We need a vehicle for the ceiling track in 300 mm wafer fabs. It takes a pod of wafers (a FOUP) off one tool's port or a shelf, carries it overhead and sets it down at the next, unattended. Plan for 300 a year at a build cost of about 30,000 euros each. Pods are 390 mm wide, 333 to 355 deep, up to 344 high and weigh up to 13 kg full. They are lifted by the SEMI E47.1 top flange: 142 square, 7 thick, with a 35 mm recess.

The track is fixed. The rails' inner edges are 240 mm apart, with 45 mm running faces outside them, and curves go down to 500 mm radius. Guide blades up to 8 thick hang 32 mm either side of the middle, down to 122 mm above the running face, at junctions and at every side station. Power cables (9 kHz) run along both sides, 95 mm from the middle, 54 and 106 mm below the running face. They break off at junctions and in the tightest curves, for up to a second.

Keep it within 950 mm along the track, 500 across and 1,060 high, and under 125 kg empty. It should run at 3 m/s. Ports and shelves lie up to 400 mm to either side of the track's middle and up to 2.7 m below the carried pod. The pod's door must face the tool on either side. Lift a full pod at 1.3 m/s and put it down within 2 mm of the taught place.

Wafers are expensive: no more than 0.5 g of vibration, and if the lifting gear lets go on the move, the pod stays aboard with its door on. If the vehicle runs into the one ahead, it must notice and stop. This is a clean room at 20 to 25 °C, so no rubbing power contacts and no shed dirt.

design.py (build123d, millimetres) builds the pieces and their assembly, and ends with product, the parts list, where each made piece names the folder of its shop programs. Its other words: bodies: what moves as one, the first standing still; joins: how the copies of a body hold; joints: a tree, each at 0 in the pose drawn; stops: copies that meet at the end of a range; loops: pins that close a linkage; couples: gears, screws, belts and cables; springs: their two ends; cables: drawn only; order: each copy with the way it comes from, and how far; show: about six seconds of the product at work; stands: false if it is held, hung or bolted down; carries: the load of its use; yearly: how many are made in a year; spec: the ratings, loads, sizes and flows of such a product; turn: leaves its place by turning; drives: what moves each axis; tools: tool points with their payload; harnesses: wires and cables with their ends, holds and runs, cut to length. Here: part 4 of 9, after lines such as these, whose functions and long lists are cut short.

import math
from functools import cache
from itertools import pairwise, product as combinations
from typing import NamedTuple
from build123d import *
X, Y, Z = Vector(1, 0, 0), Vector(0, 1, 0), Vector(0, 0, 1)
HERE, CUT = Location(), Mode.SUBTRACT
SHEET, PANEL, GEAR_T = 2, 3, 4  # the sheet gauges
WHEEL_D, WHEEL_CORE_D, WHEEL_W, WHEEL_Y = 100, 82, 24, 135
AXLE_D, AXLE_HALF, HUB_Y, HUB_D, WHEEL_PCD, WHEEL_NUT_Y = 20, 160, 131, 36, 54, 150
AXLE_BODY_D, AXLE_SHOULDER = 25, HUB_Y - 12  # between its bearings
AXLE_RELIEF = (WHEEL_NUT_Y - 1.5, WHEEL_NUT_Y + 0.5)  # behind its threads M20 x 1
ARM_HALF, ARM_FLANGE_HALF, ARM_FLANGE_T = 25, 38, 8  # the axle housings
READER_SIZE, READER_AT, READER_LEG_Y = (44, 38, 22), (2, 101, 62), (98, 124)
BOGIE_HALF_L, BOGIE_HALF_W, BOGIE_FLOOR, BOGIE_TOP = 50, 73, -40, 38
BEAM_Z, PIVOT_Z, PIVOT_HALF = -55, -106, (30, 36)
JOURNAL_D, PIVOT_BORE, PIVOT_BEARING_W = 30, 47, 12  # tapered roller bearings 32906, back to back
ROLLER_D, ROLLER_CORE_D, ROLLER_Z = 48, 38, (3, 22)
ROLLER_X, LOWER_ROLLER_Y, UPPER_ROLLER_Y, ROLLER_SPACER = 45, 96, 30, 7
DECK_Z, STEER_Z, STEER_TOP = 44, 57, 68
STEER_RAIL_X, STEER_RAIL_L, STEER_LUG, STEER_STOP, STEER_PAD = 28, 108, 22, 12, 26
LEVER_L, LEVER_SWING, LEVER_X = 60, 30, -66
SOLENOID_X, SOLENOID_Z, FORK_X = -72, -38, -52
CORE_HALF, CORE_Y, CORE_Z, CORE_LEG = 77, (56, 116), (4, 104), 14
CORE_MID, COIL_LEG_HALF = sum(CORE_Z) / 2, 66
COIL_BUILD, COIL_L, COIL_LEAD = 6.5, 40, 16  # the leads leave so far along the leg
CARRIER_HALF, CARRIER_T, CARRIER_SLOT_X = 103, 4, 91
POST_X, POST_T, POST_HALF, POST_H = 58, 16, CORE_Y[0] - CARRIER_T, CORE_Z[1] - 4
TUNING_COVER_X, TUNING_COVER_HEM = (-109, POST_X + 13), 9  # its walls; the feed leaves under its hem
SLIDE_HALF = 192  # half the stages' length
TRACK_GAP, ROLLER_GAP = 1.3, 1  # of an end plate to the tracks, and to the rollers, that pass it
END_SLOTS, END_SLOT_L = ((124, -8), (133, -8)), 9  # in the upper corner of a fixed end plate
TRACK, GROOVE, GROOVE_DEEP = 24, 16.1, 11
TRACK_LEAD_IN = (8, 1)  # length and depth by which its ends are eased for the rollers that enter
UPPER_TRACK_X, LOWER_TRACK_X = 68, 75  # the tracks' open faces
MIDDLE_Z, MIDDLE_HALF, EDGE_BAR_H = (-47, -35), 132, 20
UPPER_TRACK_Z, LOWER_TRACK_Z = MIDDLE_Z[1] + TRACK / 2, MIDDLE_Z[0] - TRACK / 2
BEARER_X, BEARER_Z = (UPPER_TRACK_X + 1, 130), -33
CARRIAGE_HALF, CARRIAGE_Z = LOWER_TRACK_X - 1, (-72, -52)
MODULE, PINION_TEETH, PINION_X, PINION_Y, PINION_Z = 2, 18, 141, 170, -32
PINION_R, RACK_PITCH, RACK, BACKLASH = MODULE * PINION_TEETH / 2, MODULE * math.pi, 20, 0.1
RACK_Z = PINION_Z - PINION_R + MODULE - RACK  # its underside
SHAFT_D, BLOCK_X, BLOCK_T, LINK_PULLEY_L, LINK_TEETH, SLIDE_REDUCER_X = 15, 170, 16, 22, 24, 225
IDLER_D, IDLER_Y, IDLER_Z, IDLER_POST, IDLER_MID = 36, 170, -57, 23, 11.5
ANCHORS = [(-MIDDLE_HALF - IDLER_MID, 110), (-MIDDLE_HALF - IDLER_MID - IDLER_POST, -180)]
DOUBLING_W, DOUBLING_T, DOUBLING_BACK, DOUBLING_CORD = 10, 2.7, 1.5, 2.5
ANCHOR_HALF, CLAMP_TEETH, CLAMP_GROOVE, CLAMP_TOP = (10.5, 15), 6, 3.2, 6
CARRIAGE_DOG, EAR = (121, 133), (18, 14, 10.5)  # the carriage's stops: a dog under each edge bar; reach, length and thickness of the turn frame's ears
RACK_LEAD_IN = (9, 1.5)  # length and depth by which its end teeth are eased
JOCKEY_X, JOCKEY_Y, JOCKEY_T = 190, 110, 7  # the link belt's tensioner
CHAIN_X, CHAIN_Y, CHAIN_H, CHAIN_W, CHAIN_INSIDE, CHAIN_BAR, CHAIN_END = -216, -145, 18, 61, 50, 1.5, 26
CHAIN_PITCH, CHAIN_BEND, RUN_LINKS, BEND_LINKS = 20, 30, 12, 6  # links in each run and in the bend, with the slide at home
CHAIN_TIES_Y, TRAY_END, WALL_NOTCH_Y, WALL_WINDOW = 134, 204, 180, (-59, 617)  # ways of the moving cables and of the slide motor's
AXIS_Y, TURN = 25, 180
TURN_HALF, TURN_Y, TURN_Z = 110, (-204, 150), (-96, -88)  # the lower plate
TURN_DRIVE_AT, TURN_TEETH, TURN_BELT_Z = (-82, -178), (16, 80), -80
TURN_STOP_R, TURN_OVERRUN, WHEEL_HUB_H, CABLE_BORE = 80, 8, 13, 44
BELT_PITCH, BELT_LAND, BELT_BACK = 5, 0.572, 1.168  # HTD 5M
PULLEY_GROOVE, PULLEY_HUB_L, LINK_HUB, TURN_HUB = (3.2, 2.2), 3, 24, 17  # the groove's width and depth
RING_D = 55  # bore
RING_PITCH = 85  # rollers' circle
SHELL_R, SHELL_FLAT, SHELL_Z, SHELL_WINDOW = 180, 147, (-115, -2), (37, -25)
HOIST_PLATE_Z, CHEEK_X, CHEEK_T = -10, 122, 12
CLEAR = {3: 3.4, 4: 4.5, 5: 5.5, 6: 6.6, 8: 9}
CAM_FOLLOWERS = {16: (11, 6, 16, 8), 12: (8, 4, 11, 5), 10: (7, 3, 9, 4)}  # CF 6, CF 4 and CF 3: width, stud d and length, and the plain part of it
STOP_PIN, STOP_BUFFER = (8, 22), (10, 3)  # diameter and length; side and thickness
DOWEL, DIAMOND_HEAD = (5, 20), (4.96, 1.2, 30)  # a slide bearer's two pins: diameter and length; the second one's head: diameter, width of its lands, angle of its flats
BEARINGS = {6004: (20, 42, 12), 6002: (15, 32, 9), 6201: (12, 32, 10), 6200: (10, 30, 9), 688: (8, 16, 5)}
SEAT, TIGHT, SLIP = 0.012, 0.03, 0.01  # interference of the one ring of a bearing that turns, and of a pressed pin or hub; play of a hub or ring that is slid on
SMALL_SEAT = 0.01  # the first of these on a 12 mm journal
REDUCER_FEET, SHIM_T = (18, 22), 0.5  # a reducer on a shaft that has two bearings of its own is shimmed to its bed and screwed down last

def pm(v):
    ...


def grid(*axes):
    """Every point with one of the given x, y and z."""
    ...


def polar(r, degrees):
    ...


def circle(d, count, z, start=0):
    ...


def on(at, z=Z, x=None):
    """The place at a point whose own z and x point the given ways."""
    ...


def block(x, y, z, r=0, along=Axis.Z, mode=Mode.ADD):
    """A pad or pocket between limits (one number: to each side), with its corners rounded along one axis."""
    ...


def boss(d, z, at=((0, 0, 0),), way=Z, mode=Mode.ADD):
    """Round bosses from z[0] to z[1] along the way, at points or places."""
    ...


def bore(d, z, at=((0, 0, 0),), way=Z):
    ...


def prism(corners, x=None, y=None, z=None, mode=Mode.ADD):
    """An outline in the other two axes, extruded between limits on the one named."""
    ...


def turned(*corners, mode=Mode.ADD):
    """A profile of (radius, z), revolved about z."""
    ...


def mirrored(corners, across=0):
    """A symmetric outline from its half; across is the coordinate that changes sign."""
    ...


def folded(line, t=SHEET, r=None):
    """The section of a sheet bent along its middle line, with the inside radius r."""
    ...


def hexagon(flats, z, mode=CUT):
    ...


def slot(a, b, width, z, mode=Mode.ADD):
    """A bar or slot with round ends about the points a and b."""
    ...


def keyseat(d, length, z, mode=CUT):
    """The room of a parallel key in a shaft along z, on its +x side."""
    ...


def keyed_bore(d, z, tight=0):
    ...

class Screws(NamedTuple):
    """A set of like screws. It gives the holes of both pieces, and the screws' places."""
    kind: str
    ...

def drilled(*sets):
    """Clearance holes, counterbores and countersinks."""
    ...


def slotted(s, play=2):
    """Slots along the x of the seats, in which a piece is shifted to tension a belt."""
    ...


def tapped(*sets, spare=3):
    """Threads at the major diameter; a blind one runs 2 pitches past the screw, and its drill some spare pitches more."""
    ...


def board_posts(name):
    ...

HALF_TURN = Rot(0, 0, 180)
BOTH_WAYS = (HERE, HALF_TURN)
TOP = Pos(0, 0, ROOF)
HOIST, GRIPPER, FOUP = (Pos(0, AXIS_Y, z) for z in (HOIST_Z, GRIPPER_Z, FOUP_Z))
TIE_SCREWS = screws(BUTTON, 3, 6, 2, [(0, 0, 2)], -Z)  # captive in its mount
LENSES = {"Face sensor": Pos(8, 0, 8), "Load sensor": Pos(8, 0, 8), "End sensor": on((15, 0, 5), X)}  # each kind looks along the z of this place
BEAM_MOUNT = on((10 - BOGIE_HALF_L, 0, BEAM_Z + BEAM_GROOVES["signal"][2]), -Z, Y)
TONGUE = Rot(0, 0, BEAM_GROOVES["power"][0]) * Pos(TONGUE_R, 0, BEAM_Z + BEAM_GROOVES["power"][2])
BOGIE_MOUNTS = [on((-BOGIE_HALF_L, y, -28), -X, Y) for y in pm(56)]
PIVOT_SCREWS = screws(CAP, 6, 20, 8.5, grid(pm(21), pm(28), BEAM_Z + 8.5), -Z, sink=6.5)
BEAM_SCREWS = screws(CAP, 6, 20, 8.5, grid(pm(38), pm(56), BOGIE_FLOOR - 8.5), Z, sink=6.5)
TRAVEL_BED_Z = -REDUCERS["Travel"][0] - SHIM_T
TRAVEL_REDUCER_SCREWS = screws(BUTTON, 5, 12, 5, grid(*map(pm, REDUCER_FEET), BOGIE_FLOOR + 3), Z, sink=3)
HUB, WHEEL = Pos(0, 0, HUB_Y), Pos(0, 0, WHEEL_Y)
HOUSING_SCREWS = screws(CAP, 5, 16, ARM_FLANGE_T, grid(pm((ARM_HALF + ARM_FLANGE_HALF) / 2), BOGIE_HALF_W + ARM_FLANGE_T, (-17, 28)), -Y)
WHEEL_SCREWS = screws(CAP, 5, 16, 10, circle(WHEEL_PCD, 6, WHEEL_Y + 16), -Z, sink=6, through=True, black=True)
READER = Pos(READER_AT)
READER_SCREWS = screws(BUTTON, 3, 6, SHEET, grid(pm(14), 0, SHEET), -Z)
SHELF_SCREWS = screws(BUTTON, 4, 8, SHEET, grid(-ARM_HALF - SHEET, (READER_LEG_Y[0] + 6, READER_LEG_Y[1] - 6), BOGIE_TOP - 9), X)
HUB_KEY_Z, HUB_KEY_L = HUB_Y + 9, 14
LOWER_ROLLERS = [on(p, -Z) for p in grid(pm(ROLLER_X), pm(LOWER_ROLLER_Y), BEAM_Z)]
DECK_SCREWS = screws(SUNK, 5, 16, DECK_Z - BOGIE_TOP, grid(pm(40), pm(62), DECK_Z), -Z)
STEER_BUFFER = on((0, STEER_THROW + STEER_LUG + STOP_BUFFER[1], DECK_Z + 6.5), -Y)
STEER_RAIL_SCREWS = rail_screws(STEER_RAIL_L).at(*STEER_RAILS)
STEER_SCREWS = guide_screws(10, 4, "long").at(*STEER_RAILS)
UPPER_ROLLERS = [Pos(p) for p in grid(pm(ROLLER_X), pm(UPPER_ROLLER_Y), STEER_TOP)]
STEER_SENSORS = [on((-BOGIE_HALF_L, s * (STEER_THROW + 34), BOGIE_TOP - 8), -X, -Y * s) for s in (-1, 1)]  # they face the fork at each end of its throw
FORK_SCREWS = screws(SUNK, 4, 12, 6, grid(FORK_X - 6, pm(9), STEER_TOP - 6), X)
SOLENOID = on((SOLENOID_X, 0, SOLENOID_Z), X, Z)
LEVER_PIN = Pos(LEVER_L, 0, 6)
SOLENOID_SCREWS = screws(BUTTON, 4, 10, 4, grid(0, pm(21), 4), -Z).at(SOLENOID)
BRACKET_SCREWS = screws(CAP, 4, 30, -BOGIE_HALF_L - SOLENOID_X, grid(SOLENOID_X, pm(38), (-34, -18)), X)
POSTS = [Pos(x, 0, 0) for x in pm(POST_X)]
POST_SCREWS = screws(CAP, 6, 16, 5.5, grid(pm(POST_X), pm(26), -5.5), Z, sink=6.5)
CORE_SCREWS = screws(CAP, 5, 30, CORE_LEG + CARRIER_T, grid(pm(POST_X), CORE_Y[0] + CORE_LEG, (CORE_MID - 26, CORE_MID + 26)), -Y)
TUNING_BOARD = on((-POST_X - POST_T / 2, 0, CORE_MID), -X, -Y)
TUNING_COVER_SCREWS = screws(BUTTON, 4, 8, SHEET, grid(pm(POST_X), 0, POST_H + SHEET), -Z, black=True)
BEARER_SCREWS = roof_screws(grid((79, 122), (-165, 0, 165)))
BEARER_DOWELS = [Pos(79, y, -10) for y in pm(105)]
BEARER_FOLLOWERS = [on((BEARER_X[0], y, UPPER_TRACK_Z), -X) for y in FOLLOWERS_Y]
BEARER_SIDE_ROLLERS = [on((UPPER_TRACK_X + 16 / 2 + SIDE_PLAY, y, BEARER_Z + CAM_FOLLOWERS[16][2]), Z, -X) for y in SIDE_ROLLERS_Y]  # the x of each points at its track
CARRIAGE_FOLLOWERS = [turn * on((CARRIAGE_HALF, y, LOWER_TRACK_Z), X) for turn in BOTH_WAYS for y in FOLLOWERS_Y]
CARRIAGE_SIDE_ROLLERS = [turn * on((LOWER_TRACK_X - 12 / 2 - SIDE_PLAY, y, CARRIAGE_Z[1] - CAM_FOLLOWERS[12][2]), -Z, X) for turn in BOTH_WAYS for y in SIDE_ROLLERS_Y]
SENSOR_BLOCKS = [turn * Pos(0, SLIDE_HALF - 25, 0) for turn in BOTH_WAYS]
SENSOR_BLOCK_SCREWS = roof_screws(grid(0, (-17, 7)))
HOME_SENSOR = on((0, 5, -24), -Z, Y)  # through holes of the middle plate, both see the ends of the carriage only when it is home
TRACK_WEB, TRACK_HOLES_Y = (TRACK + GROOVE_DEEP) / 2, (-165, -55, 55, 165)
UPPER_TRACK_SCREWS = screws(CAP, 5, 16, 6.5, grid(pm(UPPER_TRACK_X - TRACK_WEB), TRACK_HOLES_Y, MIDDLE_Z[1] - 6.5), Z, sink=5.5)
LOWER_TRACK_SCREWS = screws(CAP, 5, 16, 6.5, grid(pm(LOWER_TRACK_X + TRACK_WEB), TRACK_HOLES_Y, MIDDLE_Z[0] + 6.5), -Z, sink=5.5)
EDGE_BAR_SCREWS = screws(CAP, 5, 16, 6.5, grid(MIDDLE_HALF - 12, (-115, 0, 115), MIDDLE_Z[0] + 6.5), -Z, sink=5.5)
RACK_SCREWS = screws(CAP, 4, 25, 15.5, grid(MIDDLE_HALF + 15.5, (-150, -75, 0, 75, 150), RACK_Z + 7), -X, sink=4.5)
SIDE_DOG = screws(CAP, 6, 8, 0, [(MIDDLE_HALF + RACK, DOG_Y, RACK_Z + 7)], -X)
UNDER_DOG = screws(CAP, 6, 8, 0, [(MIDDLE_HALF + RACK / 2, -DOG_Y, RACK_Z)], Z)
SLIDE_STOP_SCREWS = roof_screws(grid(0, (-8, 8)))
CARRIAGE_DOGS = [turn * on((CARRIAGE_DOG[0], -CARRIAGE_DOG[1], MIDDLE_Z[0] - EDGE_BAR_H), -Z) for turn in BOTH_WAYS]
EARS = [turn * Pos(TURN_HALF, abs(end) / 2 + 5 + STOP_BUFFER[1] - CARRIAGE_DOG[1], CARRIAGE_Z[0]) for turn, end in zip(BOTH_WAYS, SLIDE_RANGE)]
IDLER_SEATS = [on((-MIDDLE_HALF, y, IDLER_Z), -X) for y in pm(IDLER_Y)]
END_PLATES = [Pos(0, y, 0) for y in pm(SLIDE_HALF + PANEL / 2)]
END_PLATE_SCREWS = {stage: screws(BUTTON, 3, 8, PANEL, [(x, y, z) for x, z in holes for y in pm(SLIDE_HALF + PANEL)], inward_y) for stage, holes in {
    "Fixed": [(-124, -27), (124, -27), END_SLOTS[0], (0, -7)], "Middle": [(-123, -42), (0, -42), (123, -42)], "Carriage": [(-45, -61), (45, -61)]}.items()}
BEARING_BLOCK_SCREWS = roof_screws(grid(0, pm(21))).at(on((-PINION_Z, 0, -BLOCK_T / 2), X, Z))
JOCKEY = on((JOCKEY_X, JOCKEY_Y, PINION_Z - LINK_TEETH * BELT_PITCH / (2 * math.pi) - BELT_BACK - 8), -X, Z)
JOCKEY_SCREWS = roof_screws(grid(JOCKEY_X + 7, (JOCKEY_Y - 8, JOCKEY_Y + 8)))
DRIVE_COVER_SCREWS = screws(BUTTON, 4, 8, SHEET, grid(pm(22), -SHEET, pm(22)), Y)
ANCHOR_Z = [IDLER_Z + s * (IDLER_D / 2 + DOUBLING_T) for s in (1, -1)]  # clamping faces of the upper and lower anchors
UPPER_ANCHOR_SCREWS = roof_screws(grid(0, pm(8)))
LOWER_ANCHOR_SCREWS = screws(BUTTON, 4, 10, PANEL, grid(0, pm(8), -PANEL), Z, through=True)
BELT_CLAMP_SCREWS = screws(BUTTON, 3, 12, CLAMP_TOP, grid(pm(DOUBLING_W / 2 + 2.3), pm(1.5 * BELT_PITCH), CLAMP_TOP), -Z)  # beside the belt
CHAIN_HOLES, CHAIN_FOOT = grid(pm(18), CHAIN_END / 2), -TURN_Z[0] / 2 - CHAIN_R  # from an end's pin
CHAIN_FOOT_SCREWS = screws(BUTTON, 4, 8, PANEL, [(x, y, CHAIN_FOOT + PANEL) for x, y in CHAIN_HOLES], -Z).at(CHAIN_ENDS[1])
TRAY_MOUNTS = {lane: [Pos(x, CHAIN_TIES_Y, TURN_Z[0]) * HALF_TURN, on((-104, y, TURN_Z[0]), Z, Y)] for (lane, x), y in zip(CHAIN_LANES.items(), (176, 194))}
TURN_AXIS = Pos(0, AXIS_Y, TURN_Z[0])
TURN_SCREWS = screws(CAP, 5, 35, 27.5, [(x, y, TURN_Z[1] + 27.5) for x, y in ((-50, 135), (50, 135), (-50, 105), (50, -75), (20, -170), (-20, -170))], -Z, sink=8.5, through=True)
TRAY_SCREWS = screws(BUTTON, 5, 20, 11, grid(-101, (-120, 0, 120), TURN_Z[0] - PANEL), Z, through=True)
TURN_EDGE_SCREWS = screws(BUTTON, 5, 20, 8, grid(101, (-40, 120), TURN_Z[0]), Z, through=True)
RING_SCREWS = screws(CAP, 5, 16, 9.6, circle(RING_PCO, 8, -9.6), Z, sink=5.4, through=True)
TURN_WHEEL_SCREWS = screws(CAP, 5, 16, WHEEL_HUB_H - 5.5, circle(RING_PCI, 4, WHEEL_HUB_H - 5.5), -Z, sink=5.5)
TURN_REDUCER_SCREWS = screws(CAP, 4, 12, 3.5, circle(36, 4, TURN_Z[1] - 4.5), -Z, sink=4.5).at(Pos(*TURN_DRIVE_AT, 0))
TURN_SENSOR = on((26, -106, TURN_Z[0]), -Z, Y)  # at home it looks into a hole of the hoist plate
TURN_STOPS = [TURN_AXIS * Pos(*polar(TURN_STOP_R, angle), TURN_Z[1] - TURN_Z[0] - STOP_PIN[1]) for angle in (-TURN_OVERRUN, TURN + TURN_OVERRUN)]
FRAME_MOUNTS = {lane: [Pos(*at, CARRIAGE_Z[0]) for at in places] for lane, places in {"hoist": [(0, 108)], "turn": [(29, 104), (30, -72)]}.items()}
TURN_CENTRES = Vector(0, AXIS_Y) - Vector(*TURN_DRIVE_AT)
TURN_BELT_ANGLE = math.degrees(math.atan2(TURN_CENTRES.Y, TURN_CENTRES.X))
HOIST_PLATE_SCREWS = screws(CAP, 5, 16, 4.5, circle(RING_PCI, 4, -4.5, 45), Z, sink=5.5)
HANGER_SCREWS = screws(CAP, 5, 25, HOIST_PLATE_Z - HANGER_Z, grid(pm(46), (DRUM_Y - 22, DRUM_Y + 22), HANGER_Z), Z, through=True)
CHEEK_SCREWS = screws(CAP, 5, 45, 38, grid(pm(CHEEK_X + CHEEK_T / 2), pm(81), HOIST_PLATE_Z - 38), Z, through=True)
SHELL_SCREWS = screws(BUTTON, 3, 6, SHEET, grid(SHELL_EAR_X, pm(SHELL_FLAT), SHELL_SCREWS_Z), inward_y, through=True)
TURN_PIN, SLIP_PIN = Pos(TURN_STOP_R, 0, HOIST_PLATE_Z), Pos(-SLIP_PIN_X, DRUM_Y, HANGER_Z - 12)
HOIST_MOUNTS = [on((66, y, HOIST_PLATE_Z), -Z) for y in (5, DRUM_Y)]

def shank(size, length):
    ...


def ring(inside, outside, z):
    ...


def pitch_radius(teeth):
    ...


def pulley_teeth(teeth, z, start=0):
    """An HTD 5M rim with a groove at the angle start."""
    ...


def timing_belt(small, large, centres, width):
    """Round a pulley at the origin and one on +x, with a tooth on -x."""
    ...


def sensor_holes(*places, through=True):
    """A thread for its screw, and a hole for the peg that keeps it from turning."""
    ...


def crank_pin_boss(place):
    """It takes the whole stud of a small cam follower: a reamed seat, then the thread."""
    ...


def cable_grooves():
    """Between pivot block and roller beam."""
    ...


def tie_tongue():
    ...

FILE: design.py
@cache
def make_roller_beam():
    z, tip = (BEAM_Z, BOGIE_FLOOR), LOWER_ROLLER_Y + 13
    with BuildPart() as p:
        quarter = [(ROLLER_X - 16, BOGIE_HALF_W, 6), (ROLLER_X - 16, tip, 3), (ROLLER_X + 16, tip, 3), (ROLLER_X + 16, BOGIE_HALF_W, 6), (BOGIE_HALF_L, BOGIE_HALF_W - 15, 6)]
        prism(mirrored(mirrored(quarter, 1)), z=z)
        with Locations(TONGUE):
            add(tie_tongue())
        fillet([edge for edge in p.edges().filter_by(Axis.Z) if abs(edge.center().X - BOGIE_HALF_L) < 0.01 and edge.length < 5], 3.5)
        bore(JOURNAL_D + 4, z)
        cable_grooves()
        bore(8, (-15, 0), LOWER_ROLLERS)
        drilled(PIVOT_SCREWS, BEAM_SCREWS)
        tapped(TIE_SCREWS._replace(through=True).at(BEAM_MOUNT))
    return p.part


@cache
def make_bogie_frame():
    with BuildPart() as p:
        block(BOGIE_HALF_L, BOGIE_HALF_W, (BOGIE_FLOOR, BOGIE_TOP), 3)
        block((-36, 70), 35, (TRAVEL_BED_Z, BOGIE_TOP), 9, mode=CUT)  # the reducer's bed
        bore(40, pm(BOGIE_HALF_W), way=Y)
        with Locations(*grid(pm(BOGIE_HALF_L), pm(55), 4)):
            block(16, 13, 16, 6, Axis.X, CUT)
        with Locations(*BOTH_WAYS):
            block(26, (41, 63), (TRAVEL_BED_Z, BOGIE_TOP), 9, mode=CUT)
        tapped(BEAM_SCREWS, DECK_SCREWS, BRACKET_SCREWS, HOUSING_SCREWS.at(*BOTH_WAYS), TIE_SCREWS.at(*BOGIE_MOUNTS))
        sensor_holes(*STEER_SENSORS, through=False)
        drilled(TRAVEL_REDUCER_SCREWS)
    return p.part


@cache
def make_axle():
    r, body, (seat, thread) = AXLE_D / 2, (AXLE_BODY_D - SLIP) / 2, AXLE_RELIEF
    with BuildPart() as p:
        turned(*mirrored([(body, AXLE_SHOULDER - 0.5), (body - 0.5, AXLE_SHOULDER), (r, AXLE_SHOULDER), (r, seat), (r - 0.8, seat), (r - 0.8, thread), (r, thread),
                          (r, AXLE_HALF - 1), (r - 1, AXLE_HALF), (1.5, AXLE_HALF), (0, AXLE_HALF - 2.6)], 1))
        boss(AXLE_D + SEAT, pm(6), grid(0, 0, pm(HUB_Y - 6)))
        keyseat(AXLE_BODY_D, 32, 0)
        for z in pm(HUB_KEY_Z):
            keyseat(AXLE_D, HUB_KEY_L, z)
    return p.part


@cache
def make_reducer_shim():
    with BuildPart() as p:  # picked from a set in steps of 0.05
        block(*[half + 7 for half in REDUCER_FEET], (0, SHIM_T), 4)
        bore(CLEAR[6], (0, SHIM_T), grid(*map(pm, REDUCER_FEET), 0))
    return p.part


@cache
def make_axle_housing():
    root = BOGIE_HALF_W + ARM_FLANGE_T
    with BuildPart() as p:
        block(ARM_FLANGE_HALF, (BOGIE_HALF_W, root), (-ARM_HALF, BOGIE_TOP), 5, Axis.Y)
        prism(mirrored([(ARM_HALF, BOGIE_TOP, 2), (ARM_HALF, -ARM_HALF, 12)]), y=(root, HUB_Y))
        boss(39.96, (BOGIE_HALF_W - 4, BOGIE_HALF_W), way=Y)
        bore(34, (0, HUB_Y), way=Y)
        bore(42, (AXLE_SHOULDER - 0.1, HUB_Y), way=Y)
        block(13, (root + 4, HUB_Y - 6), (ARM_HALF, BOGIE_TOP), 6, mode=CUT)
        with Locations(*grid(pm(ARM_HALF), root + 19, 3)):
            block(5, 13, 14, 6, Axis.X, CUT)
        drilled(HOUSING_SCREWS)
        tapped(SHELF_SCREWS)
    return p.part


@cache
def make_reader_shelf():
    (x, y, z), leg = READER_AT, -ARM_HALF - SHEET / 2
    end = x + READER_SIZE[0] / 2 + 6
    with BuildPart() as p:
        prism(folded([(leg, BOGIE_TOP - 16), (leg, z + SHEET / 2), (x, z + SHEET / 2)]), y=READER_LEG_Y)
        prism([(leg + 5, y - 23, 3), (end, y - 23, 3), (end, READER_LEG_Y[1], 3), (leg + 5, READER_LEG_Y[1])], z=(z, z + SHEET))
        drilled(SHELF_SCREWS, READER_SCREWS.at(READER))
    return p.part


@cache
def make_wheel_hub():
    seat, end = WHEEL_Y + 6 - HUB_Y, WHEEL_NUT_Y - HUB_Y
    with BuildPart() as p:
        turned((0, 0), (12.5, 0), (12.5, 2), (33, 2), (33, seat), (HUB_D / 2 - 0.02, seat), (HUB_D / 2 - 0.02, end - 0.5), (HUB_D / 2 - 0.5, end), (0, end))
        keyed_bore(AXLE_D, (0, end))
        tapped(WHEEL_SCREWS.seen_from(HUB))
    return p.part


@cache
def make_wheel_core():
    r = WHEEL_CORE_D / 2
    with BuildPart() as p:
        turned((HUB_D / 2, 6), (34, 6), (34, 0), (r, 0), (r, WHEEL_W), (r - 3, WHEEL_W), (r - 5, WHEEL_W - 2), (HUB_D / 2, WHEEL_W - 2))
        drilled(WHEEL_SCREWS.seen_from(WHEEL))
    return p.part


@cache
def make_wheel_tyre():
    with BuildPart() as p:
        turned((WHEEL_CORE_D / 2, 0), (WHEEL_D / 2, 0, 3), (WHEEL_D / 2, WHEEL_W, 3), (WHEEL_CORE_D / 2, WHEEL_W))
    return p.part


def roller_bore():
    """The seat of a 6200 bearing between a shoulder and a circlip."""
    bore(25, (0, ROLLER_SPACER))
    bore(30 - SEAT, (ROLLER_SPACER, 25))
    bore(31.4, (ROLLER_SPACER + 9, ROLLER_SPACER + 10.3))


@cache
def make_roller_core():
    with BuildPart() as p:
        boss(ROLLER_CORE_D, ROLLER_Z)
        roller_bore()
    return p.part


@cache
def make_roller_tyre():
    low, high = ROLLER_Z
    with BuildPart() as p:
        turned((ROLLER_CORE_D / 2, low), (ROLLER_D / 2, low, 2), (ROLLER_D / 2, high, 2), (ROLLER_CORE_D / 2, high))
    return p.part


@cache
def make_roller_spacer():
    return ring(10.1, 15, (0, ROLLER_SPACER))


@cache
def make_steering_deck():
    with BuildPart() as p:
        block(BOGIE_HALF_L, BOGIE_HALF_W, (BOGIE_TOP, DECK_Z), 3)
        with Locations(*BOTH_WAYS):
            block(STEER_PAD / 2 + 1, (STEER_BUFFER.position.Y, STEER_BUFFER.position.Y + STEER_STOP), (DECK_Z, DECK_Z + STEER_STOP), 1)  # the stops take the guide's thrust
        drilled(DECK_SCREWS)
        tapped(STEER_RAIL_SCREWS)
    return p.part


@cache
def make_steering_carriage():
    with BuildPart() as p:
        reach = UPPER_ROLLER_Y + 12
        quarter = [(ROLLER_X - 20, reach - 12, 8), (ROLLER_X - 12, reach, 6), (-FORK_X + 4, reach, 8), (-FORK_X + 4, 26, 6), (-FORK_X, 21, 8)]
        prism(mirrored(mirrored(quarter, 1)), z=(STEER_Z, STEER_TOP))
        block(STEER_PAD / 2 + 0.5, STEER_LUG, (DECK_Z + 1.5, STEER_Z), 0.5)  # meets the stops
        bore(8, (STEER_Z - STEER_TOP, 0), UPPER_ROLLERS)
        drilled(STEER_SCREWS)
        tapped(FORK_SCREWS)
    return p.part


@cache
def make_steering_fork():
    x, pin = (FORK_X - 6, FORK_X), SOLENOID_Z + LEVER_L
    with BuildPart() as p:
        block(x, 17, (-10, STEER_TOP), 3, Axis.X)
        block(x, 5.05, (pin - 15, pin + 7), 5, Axis.X, CUT)
        drilled(FORK_SCREWS)
    return p.part


@cache
def make_steering_lever():
    with BuildPart() as p:
        slot((0, 0), (LEVER_L, 0), 18, (0, 6))
        bore(8, (0, 6))
        bore(3, (0, 9), [(0, 0, 3)], -X)
        crank_pin_boss(LEVER_PIN)
        slot((24, 0), (42, 0), 7, (0, 6), CUT)
    return p.part


@cache
def make_solenoid_bracket():
    """A plate on four posts, between which the lever swings."""
    with BuildPart() as p:
        prism(mirrored([(22, SOLENOID_Z - 26, 5), (45, BOGIE_FLOOR, 3), (45, SOLENOID_Z + 27, 3)]), x=(SOLENOID_X, SOLENOID_X + 4))
        boss(9, (-BRACKET_SCREWS.grip, 0), BRACKET_SCREWS.seats)
        bore(12, (0, 4), [SOLENOID])
        drilled(SOLENOID_SCREWS, BRACKET_SCREWS)
    return p.part


@cache
def make_solenoid():
    with BuildPart() as p:
        turned((0, -29), (7, -29), (7, -28), (28, -28, 2), (28, 0), (4.05, 0), (4.05, -24), (0, -24))
        bore(4, (-8, 0), grid(0, pm(21), 0))
        bore(4, (0, 2), circle(38, 4, -28, 45))
    return p.part


@cache
def make_solenoid_shaft():
    with BuildPart() as p:
        boss(8, (-23.9, 13))
        block((-5, -3.5), 4, (5, 13), mode=CUT)
    return p.part

# ======== Pickup

@cache
def make_pickup_post():
    with BuildPart() as p:
        block(POST_T / 2, POST_HALF, (0, POST_H), 3, Axis.X)
        with Locations((0, 0, CORE_MID)):
            block(POST_T, 28, 30, 10, Axis.X, CUT)
        tapped(*[s.seen_from(POSTS[0]) for s in (POST_SCREWS, TUNING_COVER_SCREWS, CORE_SCREWS.at(*BOTH_WAYS), board_posts("Tuning board").at(TUNING_BOARD))])
    return p.part


@cache
def make_tuning_cover():
    """With the two core carriers it boxes in the tuning board, which is live on any powered track."""
    (front, rear), top = TUNING_COVER_X, POST_H + SHEET / 2
    with BuildPart() as p:
        prism(folded([(front, TUNING_COVER_HEM), (front, top), (rear, top), (rear, TUNING_COVER_HEM)]), y=POST_HALF - 0.5)
        drilled(TUNING_COVER_SCREWS)
    return p.part


@cache
def make_core_carrier():
    """It beds the ferrite, and keeps its field off the aluminium."""
    with BuildPart() as p:
        block(CARRIER_HALF, (POST_HALF, CORE_Y[0]), CORE_Z, 2, Axis.Y)
        with Locations(*grid(pm(CARRIER_SLOT_X), POST_HALF, CORE_MID)):
            block(7, (0, CARRIER_T), 13, 6, Axis.Y, CUT)  # way of the coil's leads
        drilled(CORE_SCREWS)
    return p.part


@cache
def make_pickup_core():
    with BuildPart() as p:
        block(CORE_HALF, CORE_Y, CORE_Z)
        block(CORE_HALF, (CORE_Y[0] + CORE_LEG, CORE_Y[1]), (CORE_Z[0] + CORE_LEG, CORE_Z[1] - CORE_LEG), mode=CUT)
        with Locations((0, 0, CORE_MID)):
            block(COIL_LEG_HALF, (CORE_Y[0], CORE_Y[1] - 2), CORE_LEG / 2, 3, Axis.Y)
        drilled(CORE_SCREWS)
    return p.part


@cache
def make_pickup_coil():
    """14 turns of litz wire."""
    with BuildPart() as p:
        block(COIL_LEG_HALF + COIL_BUILD, CORE_LEG / 2 + COIL_BUILD, (0, COIL_L), 3 + COIL_BUILD)
        block(COIL_LEG_HALF + 0.05, CORE_LEG / 2 + 0.05, (0, COIL_L), 3, mode=CUT)
    return p.part


def coil_cap_form(inset=0):
    """The outside of the cap, or a wall's thickness further in, with a degree of draft."""
    with BuildPart(mode=Mode.PRIVATE) as p:
        with BuildSketch():
            RectangleRounded(2 * (CORE_HALF - inset), CORE_LEG + 20 - 2 * inset, 5 - inset)
        extrude(amount=CORE_Y[1] - CORE_Y[0] - CORE_LEG - inset, taper=1.05)
        fillet(p.faces().sort_by(Axis.Z)[-1].edges(), 2.6 - inset)
    return p.part


@cache
def make_coil_cap():
    with BuildPart() as p:
        add(coil_cap_form())
        add(coil_cap_form(2), mode=CUT)
        bore(9, (0, CORE_HALF), [(0, 0, COIL_LEAD)], -X)
    return p.part


# ======== Slide

def follower_holes(size, places, through=False):
    """Each thread begins with a reamed seat."""
    tapped(Screws("Stud", *CAM_FOLLOWERS[size][1:3], 0, places, through=through))


def side_roller_seats(size, places):
    """Pockets that open toward the track; the outer ones break through the end too."""
    with Locations(*places):
        block((-size / 2 - 2, 2 * size), size / 2 + 2, (0, 2 * size), size / 2 + 1, mode=CUT)
    with Locations(*[Pos(0, math.copysign(size, place.position.Y), 0) * place for place in places if abs(place.position.Y) + size > SLIDE_HALF]):
        block((-size / 2 - 2, 2 * size), size, (0, 2 * size), mode=CUT)
    follower_holes(size, places, through=True)


@cache
def make_slide_bearer():
    with BuildPart() as p:
        block(BEARER_X, SLIDE_HALF, (BEARER_Z, 0))
        bay = [(BEARER_X[0] + 25, SLIDE_HALF - 14, 8), (BEARER_X[1] - 15, SLIDE_HALF - 14, 8), (BEARER_X[1] - 15, 160, 6), (BEARER_X[1] - 4, 149, 8), (BEARER_X[1] - 4, 46, 8), (BEARER_X[1] - 15, 35, 6)]
        prism(mirrored(bay, 1), z=(BEARER_Z + 3, 0), mode=CUT)
        for d, deep in ((DOWEL[0] - 0.2, -3), (DOWEL[0] - TIGHT, -1)):  # drilled, reamed
            bore(d, (deep, DOWEL[1]), BEARER_DOWELS)
        follower_holes(16, BEARER_FOLLOWERS)
        side_roller_seats(16, BEARER_SIDE_ROLLERS)
        tapped(BEARER_SCREWS, END_PLATE_SCREWS["Fixed"])
    return p.part


@cache
def make_sensor_block():
    with BuildPart() as p:
        block(10, 25, (-24, 0))
        tapped(SENSOR_BLOCK_SCREWS, END_PLATE_SCREWS["Fixed"].seen_from(SENSOR_BLOCKS[0]))
        sensor_holes(HOME_SENSOR, through=False)
    return p.part


@cache
def make_slide_track(stock=0):
    """stock: what is left on the raceways and lips for grinding."""
    long, deep = TRACK_LEAD_IN
    start = SLIDE_HALF - long * (1 + stock / deep)
    with BuildPart() as p:
        prism(mirrored([(-TRACK, SLIDE_HALF), (-deep, SLIDE_HALF), (stock, start)], 1), z=TRACK / 2)
        prism(mirrored(mirrored([(start, GROOVE / 2 - stock), (SLIDE_HALF, GROOVE / 2 + deep)], 1)), x=(-GROOVE_DEEP, stock), mode=CUT)
        bore(5, pm(TRACK / 2), grid(-TRACK_WEB, TRACK_HOLES_Y, 0))
    return p.part


@cache
def make_middle_plate():
    with BuildPart() as p:
        block(MIDDLE_HALF, SLIDE_HALF, MIDDLE_Z)
        with GridLocations(1, 102, 1, 3):
            block(36, 42, MIDDLE_Z, 10, mode=CUT)
        bore(6, (0, -MIDDLE_Z[0]), [place * HOME_SENSOR * LENSES["Face sensor"] for place in SENSOR_BLOCKS])
        drilled(UPPER_TRACK_SCREWS, LOWER_TRACK_SCREWS, EDGE_BAR_SCREWS.at(*BOTH_WAYS))
        tapped(END_PLATE_SCREWS["Middle"])
    return p.part


@cache
def make_edge_bar():
    with BuildPart() as p:
        block((MIDDLE_HALF - 22, MIDDLE_HALF), SLIDE_HALF, (MIDDLE_Z[0] - EDGE_BAR_H, MIDDLE_Z[0]))
        bore(8, (-EDGE_BAR_H, 0), CARRIAGE_DOGS[:1])
        bore(8, (-22, 0), [HALF_TURN * seat for seat in IDLER_SEATS])
        tapped(EDGE_BAR_SCREWS, RACK_SCREWS)
    return p.part


@cache
def make_rack(toothed=True):
    line, flank = PINION_Z - PINION_R, math.tan(math.radians(20))
    gap = mirrored([(RACK_PITCH / 4 + BACKLASH / 2 + h * flank, line + h) for h in (-1.25 * MODULE, MODULE)])
    with BuildPart() as p:
        prism(mirrored([(SLIDE_HALF, RACK_Z), (SLIDE_HALF, RACK_Z + RACK - RACK_LEAD_IN[1]), (SLIDE_HALF - RACK_LEAD_IN[0], RACK_Z + RACK)]), x=(MIDDLE_HALF, MIDDLE_HALF + RACK))
        if toothed:
            with BuildSketch(Plane.YZ.offset(MIDDLE_HALF)):
                with GridLocations(RACK_PITCH, 1, 2 * int(SLIDE_HALF / RACK_PITCH) + 1, 1):
                    Polygon(*gap, align=None)
            extrude(amount=RACK, dir=X, mode=CUT)
        drilled(RACK_SCREWS)
        tapped(SIDE_DOG, UNDER_DOG)
    return p.part


def involute_gear(module, teeth):
    """The outline of a spur gear of 20 degrees, with a tooth on +x."""
    r, angle = module * teeth / 2, math.radians(20)
    base, root, tip = r * math.cos(angle), r - 1.25 * module, r + module

    def half(radius):
        roll = math.acos(base / radius)
        return math.degrees((math.pi * module / 2 - BACKLASH) / (2 * r) + math.tan(angle) - angle - math.tan(roll) + roll)

    radii = [base + (tip - base) * k / 4 for k in range(5)]
    with BuildSketch(mode=Mode.PRIVATE) as gear:
        with BuildLine():
            for k in range(teeth):
                a, step = 360 * k / teeth, 360 / teeth
                for side in (-1, 1):
                    Line(polar(root, a + side * half(base)), polar(base, a + side * half(base)))
                    Spline(*[polar(radius, a + side * half(radius)) for radius in radii])
                ThreePointArc(polar(tip, a - half(tip)), polar(tip, a), polar(tip, a + half(tip)))
                ThreePointArc(polar(root, a + half(base)), polar(root, a + step / 2), polar(root, a + step - half(base)))
        make_face()
    return gear.sketch


def tooth_lead(y):
    """Degrees from the keyseat to a tooth of the pinion at y: the link belt holds both keys at one angle, and both pinions then fit the rack."""
    return math.degrees((round(y / RACK_PITCH) * RACK_PITCH - y) / PINION_R)


def pinion_shaft(y, end):
    """From the pinion's inner face to the given x of the slide."""
    seat, length, r = BLOCK_X - 9 - PINION_X, end - PINION_X, (SHAFT_D - SLIP) / 2
    extrude(involute_gear(MODULE, PINION_TEETH).rotate(Axis.Z, tooth_lead(y)), MIDDLE_HALF + RACK - PINION_X, dir=Z)
    turned((0, 0), (9.5, 0), (9.5, seat), (r, seat), (r, length - 0.5), (r - 0.5, length), (0, length))
    turned((0, 0), (1.5, 0), (0, 2.6), mode=CUT)  # centre hole
    boss(SHAFT_D + SEAT, (seat, seat + 9))
    keyseat(SHAFT_D, 16, BLOCK_X + LINK_PULLEY_L / 2 - PINION_X)


def end_journal(start, end):
    """The profile of a shaft's end in a 6201; it is thinner than the hubs that pass over it."""
    r, seat = BEARINGS[6201][0] / 2, start + BEARINGS[6201][2]
    return [(r + SMALL_SEAT / 2, start), (r + SMALL_SEAT / 2, seat), (r - 0.25, seat), (r - 0.25, end - 0.5), (r - 0.75, end), (0, end)]


@cache
def make_drive_pinion():
    with BuildPart() as p:
        pinion_shaft(-PINION_Y, SLIDE_REDUCER_X + 30)
        keyseat(SHAFT_D, 25, SLIDE_REDUCER_X - PINION_X)
    return p.part


@cache
def make_second_pinion():
    shoulder = BLOCK_X + LINK_PULLEY_L - PINION_X
    with BuildPart() as p:
        pinion_shaft(PINION_Y, BLOCK_X + LINK_PULLEY_L)
        turned((0, shoulder), *end_journal(shoulder, shoulder + 12))
    return p.part


@cache
def make_bearing_block():
    with BuildPart() as p:
        prism(mirrored([(-PINION_Z, 27), (8, 27, 6), (-21, 19, 16)], 1), z=(-BLOCK_T, 0))
        bore(27, (-BLOCK_T, 0))
        bore(32, (-9, 0))
        tapped(BEARING_BLOCK_SCREWS)
    return p.part


@cache
def make_link_pulley():
    with BuildPart() as p:
        boss(LINK_HUB, (0, LINK_PULLEY_L))
        pulley_teeth(LINK_TEETH, (PULLEY_HUB_L, LINK_PULLEY_L - PULLEY_HUB_L))
        keyed_bore(SHAFT_D, (0, LINK_PULLEY_L))
    return p.part


def pulley_flange(hub, outside):
    """It is pressed on beside the teeth, and leads the belt in."""
    with BuildPart() as p:
        turned((hub / 2 - TIGHT, 0), (outside / 2 - 2, 0), (outside / 2, 0.5), (outside / 2, 2), (hub / 2 - TIGHT, 2))
    return p.part


@cache
def make_link_flange():
    return pulley_flange(LINK_HUB, 42)


@cache
def make_jockey_bracket():
    x, foot = JOCKEY_X, JOCKEY.position.Z - 12
    with BuildPart() as p:
        prism([(x, 0), (x + 14, 0), (x + 14, -20), (x + JOCKEY_T, -20, 6.5), (x + JOCKEY_T, foot), (x, foot)], y=(JOCKEY_Y - 15, JOCKEY_Y + 15))
        slotted(Screws("Stud", *CAM_FOLLOWERS[16][1:3], JOCKEY_T, [JOCKEY * Pos(3, 0, 0)]), 5)
        tapped(JOCKEY_SCREWS)
    return p.part


@cache
def make_link_belt():
    return timing_belt(LINK_TEETH, LINK_TEETH, 2 * PINION_Y, 15)


@cache
def make_drive_cover():
    with BuildPart() as p:
        prism(folded([(-SHEET / 2, -PINION_Z - 0.5), (-SHEET / 2, -35), (92, -35)]), x=(-33, 32))
        drilled(DRIVE_COVER_SCREWS)
    return p.part


@cache
def make_slide_stop():
    with BuildPart() as p:
        prism([(-15, 0), (15, 0), (15, RACK_Z), (0, RACK_Z), (0, -25, 6), (-15, -25)], x=8)
        tapped(SLIDE_STOP_SCREWS)
    return p.part


@cache
def make_slide_stop_hook():
    with BuildPart() as p:
        block(8, 15, (-25, 0))
        prism([(8, 0), (8, RACK_Z - 11), (-26, RACK_Z - 11), (-26, RACK_Z - 1), (-2, RACK_Z - 1, 6.5), (-2, -31, 6.5), (-8, -25), (-8, 0)], y=(0, 15))
        tapped(SLIDE_STOP_SCREWS)
    return p.part


@cache
def make_idler():
    r, low, high = IDLER_D / 2, IDLER_MID - 8.5, IDLER_MID + 8.5
    with BuildPart() as p:
        turned((0, low), (r + 2, low), (r + 2, low + 1.5), (r, low + 2), (r, high - 2), (r + 2, high - 1.5), (r + 2, high), (0, high))
        roller_bore()
    return p.part


@cache
def make_idler_post():
    with BuildPart() as p:
        hexagon(16, (0, IDLER_POST), Mode.ADD)
        turned(*shank(8, 14), (4, -2.5), (3.1, -2.5), (3.1, 0), (0, 0))
        tapped(Screws("Stud", 8, 12.5, 0, [Pos(0, 0, IDLER_POST)]), spare=2)
    return p.part


@cache
def make_upper_anchor():
    with BuildPart() as p:
        block(*ANCHOR_HALF, (ANCHOR_Z[0], 0))
        tapped(UPPER_ANCHOR_SCREWS, BELT_CLAMP_SCREWS.at(on((0, 0, ANCHOR_Z[0]), -Z)))
    return p.part


@cache
def make_lower_anchor():
    high = ANCHOR_Z[1] - TURN_Z[0]
    with BuildPart() as p:
        block(*ANCHOR_HALF, (0, high))
        bore(4, (-high - PANEL, 0), LOWER_ANCHOR_SCREWS.seats)
        tapped(BELT_CLAMP_SCREWS.at(Pos(0, 0, high)))
    return p.part


@cache
def make_belt_clamp():
    """Its grooves take six teeth of the belt."""
    with BuildPart() as p:
        block(*ANCHOR_HALF, (DOUBLING_BACK, CLAMP_TOP))
        with GridLocations(1, BELT_PITCH, 1, CLAMP_TEETH):
            block(ANCHOR_HALF[0], CLAMP_GROOVE / 2, (0, DOUBLING_T + 0.1), mode=CUT)
        drilled(BELT_CLAMP_SCREWS)
    return p.part


@cache
def make_doubling_belt_end():
    with BuildPart() as p:
        block(DOUBLING_W / 2, ANCHOR_HALF[1], (0, DOUBLING_BACK))
        with BuildSketch(Plane.YZ):
            with GridLocations(BELT_PITCH, 1, CLAMP_TEETH, 1):
                Polygon(*mirrored([(CLAMP_GROOVE / 2, DOUBLING_BACK), (BELT_PITCH / 4, DOUBLING_T)]), align=None)
        extrude(amount=DOUBLING_W / 2, both=True)
    return p.part


def upper_seam(gap, in_groove):
    """The right half of the edge between the fixed and the middle end plate, from the middle outward. It stands off the track by gap, and off its groove and lips by in_groove."""
    base, top, face = MIDDLE_Z[1] + gap, UPPER_TRACK_Z + TRACK / 2 + gap, UPPER_TRACK_X + in_groove
    floor, (sill, lip) = UPPER_TRACK_X - GROOVE_DEEP + in_groove, (UPPER_TRACK_Z + z for z in pm(GROOVE / 2 - in_groove))  # the rollers pass between lip and sill
    return [(14.5 - gap, base), (14.5 - gap, top), (face, top), (face, lip), (floor, lip), (floor, sill), (face, sill), (face, base)]


def lower_seam(gap):
    """The same between the middle and the carriage's end plate."""
    face, (sill, top) = LOWER_TRACK_X - gap, (LOWER_TRACK_Z + z for z in pm(GROOVE / 2 - gap))
    return [(face + GROOVE_DEEP, top), (face + GROOVE_DEEP, sill), (face, sill), (face, LOWER_TRACK_Z - TRACK / 2)]


def end_plate(stage, corners, slots=()):
    with BuildPart() as p:
        prism(corners, y=PANEL / 2)
        for at in slots:
            with BuildSketch(Plane.XZ), Locations(at):
                SlotOverall(END_SLOT_L, CLEAR[3], rotation=90)
            extrude(amount=PANEL, both=True, mode=CUT)
        drilled(END_PLATE_SCREWS[stage].seen_from(END_PLATES[0]))
    return p.part


@cache
def make_fixed_end_plate():
    seam = mirrored(upper_seam(TRACK_GAP, TRACK_GAP)[::-1])
    return end_plate("Fixed", [*seam, (-MIDDLE_HALF, seam[0][1]), (-MIDDLE_HALF, -13), (-123, -13), (-123, -0.5), (149, -0.5), (149, -6), (139, -14), (139, seam[0][1])], END_SLOTS)


@cache
def make_middle_end_plate():
    seam, notch = mirrored(upper_seam(0, -ROLLER_GAP)[::-1]), mirrored(lower_seam(-ROLLER_GAP)[::-1])[::-1]
    return end_plate("Middle", [*seam, (-MIDDLE_HALF, seam[0][1]), (-MIDDLE_HALF, notch[0][1]), *notch, (MIDDLE_HALF, notch[0][1]), (MIDDLE_HALF, -55), (139, -55), (139, seam[0][1])])


@cache
def make_carriage_end_plate():
    return end_plate("Carriage", mirrored(lower_seam(TRACK_GAP)))


@cache
def make_slide_carriage():
    with BuildPart() as p:
        block(CARRIAGE_HALF, SLIDE_HALF, CARRIAGE_Z)
        block(40, (-150, 176), CARRIAGE_Z, 12, mode=CUT)  # cable room over the turn bearing
        follower_holes(16, CARRIAGE_FOLLOWERS)
        side_roller_seats(12, CARRIAGE_SIDE_ROLLERS)
        drilled(TURN_SCREWS)
        tapped(END_PLATE_SCREWS["Carriage"])
    return p.part


def chain_sides(length):
    """The side plates of a link or bracket of the drag chain, from the origin along y."""
    with BuildSketch(Plane.YZ, mode=Mode.PRIVATE) as side:
        SlotCenterPoint((length / 2, 0), (0, 0), CHAIN_H)
    extrude(side.sketch, CHAIN_W / 2, both=True)
    block(CHAIN_INSIDE / 2, abs(length) + CHAIN_H, CHAIN_H, mode=CUT)


def chain_knuckle(y, pinned):
    """Halves the side plates round a hinge: the inner halves stay and carry pins, or the outer ones, with bores."""
    sides, lap = [on((0, y, 0), way) for way in (X, -X)], (CHAIN_W + CHAIN_INSIDE) / 4
    relief = (lap - 0.1, CHAIN_W) if pinned else (1, lap + 0.1)
    bore(CHAIN_H + 0.4, relief, sides)
    for x in (relief, (-relief[1], -relief[0])):
        block(x, (y - 5.5, y + 5.5), CHAIN_H, mode=CUT)
    if pinned:
        boss(5.9, (CHAIN_INSIDE / 2, CHAIN_W / 2), sides)
    else:
        bore(6, (1, CHAIN_W), sides)


@cache
def make_chain_link():
    with BuildPart() as p:
        chain_sides(-CHAIN_PITCH)
        with Locations(*[(0, -CHAIN_PITCH / 2, z) for z in pm((CHAIN_H - CHAIN_BAR) / 2)]):
            Box(CHAIN_INSIDE, 8, CHAIN_BAR)
        chain_knuckle(0, pinned=False)
        chain_knuckle(-CHAIN_PITCH, pinned=True)
    return p.part


@cache
def make_chain_bracket(pinned):
    with BuildPart() as p:
        chain_sides(CHAIN_END - CHAIN_H / 2)
        block(CHAIN_W / 2, (7, CHAIN_END), (CHAIN_FOOT - 5, CHAIN_FOOT))
        chain_knuckle(0, pinned)
        bore(4, (0, CHAIN_FOOT), [(x, y, 0) for x, y in CHAIN_HOLES])
    return p.part


@cache
def make_chain_tray():
    outer, (x, y), raised = CHAIN_X - CHAIN_W / 2 - 4, ANCHORS[1], Pos(0, 0, -TURN_Z[0])
    with BuildPart() as p:
        prism([(-92, -135, 3), (-92, TRAY_END, 3), (outer, TRAY_END, 6), (outer, CHAIN_Y, 6), (x - 12, CHAIN_Y, 3), (x - 12, y - 16, 3), (x + 30, y - 16, 3), (x + 60, -135, 6)], z=(-PANEL, 0))
        drilled(TRAY_SCREWS.at(raised), CHAIN_FOOT_SCREWS.at(raised))
        slotted(LOWER_ANCHOR_SCREWS.turned(90).at(*[Pos(a) for a in ANCHORS]), 3)
        tapped(*[TIE_SCREWS.at(*mounts).at(raised) for mounts in TRAY_MOUNTS.values()])
    return p.part


# ======== Turn unit

def stop_ear():
    """It meets a dog of the middle stage at the end of the stroke, and keeps the carriage in its tracks if a belt fails."""
    reach, long, thick = EAR
    with BuildPart() as p:
        prism([(-2, -6), (0, -6), (0, 0, 5.5), (reach, 0), (reach, long, 4), (0, long, 5.5), (0, long + 6), (-2, long + 6)], z=(-thick, 0))
    return p.part


@cache
def make_turn_frame():
    z = (TURN_Z[1], CARRIAGE_Z[0])
    small, large = 19, pitch_radius(TURN_TEETH[1]) + 7
    flare = 90 + math.degrees(math.asin((large - small) / TURN_CENTRES.length))
    with BuildPart() as p:
        block(TURN_HALF, TURN_Y, z, 20)
        with Locations(*EARS):
            add(stop_ear())
        bore(2 * small, z, [(*TURN_DRIVE_AT, 0)])  # room of the belt
        bore(2 * large, z, [(0, AXIS_Y, 0)])
        prism([tuple(Vector(*at) + Vector(*polar(r, TURN_BELT_ANGLE + side * flare)))[:2] for at, r, side in ((TURN_DRIVE_AT, small, 1), ((0, AXIS_Y), large, 1), ((0, AXIS_Y), large, -1), (TURN_DRIVE_AT, small, -1))], z=z, mode=CUT)
        block((34, TURN_HALF - 8), (TURN_Y[0] + 8, -88), z, 10, mode=CUT)  # way of the motor's cables
        block((14, 60), (-152, -88), z, 10, mode=CUT)
        for s in (-1, 1):
            prism([(s * 94, 140, 8), (s * 60, 140, 8), (s * 60, 78, 8), (s * 94, 40, 8)], z=z, mode=CUT)
        prism([(94, 10, 8), (44, -44, 8), (44, -80, 8), (94, -80, 8)], z=z, mode=CUT)
        drilled(TURN_SCREWS)
        tapped(TRAY_SCREWS, TURN_EDGE_SCREWS, *[TIE_SCREWS.at(*mounts) for mounts in FRAME_MOUNTS.values()])
    return p.part


@cache
def make_turn_plate():
    with BuildPart() as p:
        block(TURN_HALF, TURN_Y, TURN_Z, 20)
        chamfer(p.edges().group_by(Axis.Z)[-1], 1.5)
        bore(RING_PITCH + 3, (0, 8), [TURN_AXIS])
        bore(16, TURN_Z, [(*TURN_DRIVE_AT, 0)])
        block((38, 76), (TURN_Y[0] + 4, -160), TURN_Z, 5, mode=CUT)  # ways of the motor's and the sensor's cables
        bore(16, (-8, 0), [TURN_SENSOR * Pos(-26, 0, 0)])
        bore(STOP_PIN[0] - TIGHT, (0, STOP_PIN[1]), TURN_STOPS)
        drilled(TRAY_SCREWS, TURN_EDGE_SCREWS)
        slotted(TURN_REDUCER_SCREWS.turned(TURN_BELT_ANGLE))
        tapped(TURN_SCREWS, RING_SCREWS.at(TURN_AXIS))
        sensor_holes(TURN_SENSOR)
    return p.part


@cache
def make_turn_wheel():
    middle = TURN_BELT_Z - TURN_Z[0]
    with BuildPart() as p:
        pulley_teeth(TURN_TEETH[1], (middle - 7, middle + 6), TURN_BELT_ANGLE)
        boss(80, (0, middle))
        boss(RING_D - 0.04, (-3, 0))
        bore(112, (WHEEL_HUB_H, middle + 6))
        turned((0, -3), (CABLE_BORE / 2, -3), (CABLE_BORE / 2, WHEEL_HUB_H - 3), (CABLE_BORE / 2 + 3, WHEEL_HUB_H), (0, WHEEL_HUB_H), mode=CUT)
        drilled(TURN_WHEEL_SCREWS)
    return p.part


@cache
def make_turn_pulley():
    with BuildPart() as p:
        boss(TURN_HUB, pm(7.5))
        pulley_teeth(TURN_TEETH[0], pm(5))
        keyed_bore(10, pm(8), TIGHT)
    return p.part


@cache
def make_turn_flange():
    return pulley_flange(TURN_HUB, 30)


@cache
def make_turn_belt():
    return timing_belt(*TURN_TEETH, TURN_CENTRES.length, 9)


# ======== Hoist

def hoist_plan(inset, z, mode=Mode.ADD):
    """A circle between two flats, set in from the shell's outside."""
    with BuildSketch(Plane.XY.offset(z[0]), mode=Mode.PRIVATE) as plan:
        Circle(SHELL_R - inset)
        Rectangle(2 * SHELL_R + 2, 2 * (SHELL_FLAT - inset), mode=Mode.INTERSECT)
        fillet([v for v in plan.vertices() if abs(v.Y) > 1], 20 - inset)
    extrude(plan.sketch, z[1] - z[0], mode=mode)


@cache
def make_hoist_plate():
    with BuildPart() as p:
        hoist_plan(SHEET, (HOIST_PLATE_Z, SHELL_Z[1]))
        boss(80, (SHELL_Z[1], 0))
        boss(RING_D - 0.04, (0, 2))
        bore(CABLE_BORE, (HOIST_PLATE_Z, 2))
        for s in (-1, 1):
            for x, y in (((8, CHEEK_X - 10), (48, 128)), ((40, CHEEK_X - 10), (-118, -70)), ((CHEEK_X + CHEEK_T + 4, SHELL_R - 14), 45)):
                block((s * x[0], s * x[1]), y, (HOIST_PLATE_Z, SHELL_Z[1] - 3), 12, mode=CUT)
        bore(8, (0, 30), [HOIST.inverse() * TOP * TURN_SENSOR * LENSES["Face sensor"]])  # the home mark
        bore(STOP_PIN[0] - TIGHT, (0, STOP_PIN[1]), [TURN_PIN])
        drilled(HOIST_PLATE_SCREWS)
        tapped(HANGER_SCREWS, CHEEK_SCREWS, TIE_SCREWS._replace(through=True).at(*HOIST_MOUNTS))
    return p.part


@cache
def make_hoist_shell():
    with BuildPart() as p:
        hoist_plan(0, SHELL_Z)
        hoist_plan(SHEET, SHELL_Z, CUT)
        block((-SHELL_R, 0.25), SHELL_R, SHELL_Z, mode=CUT)
        block(SHELL_WINDOW[0], SHELL_R, (SHELL_Z[0] - 5, SHELL_WINDOW[1]), 3, Axis.Y, CUT)
        drilled(SHELL_SCREWS)
    return p.part
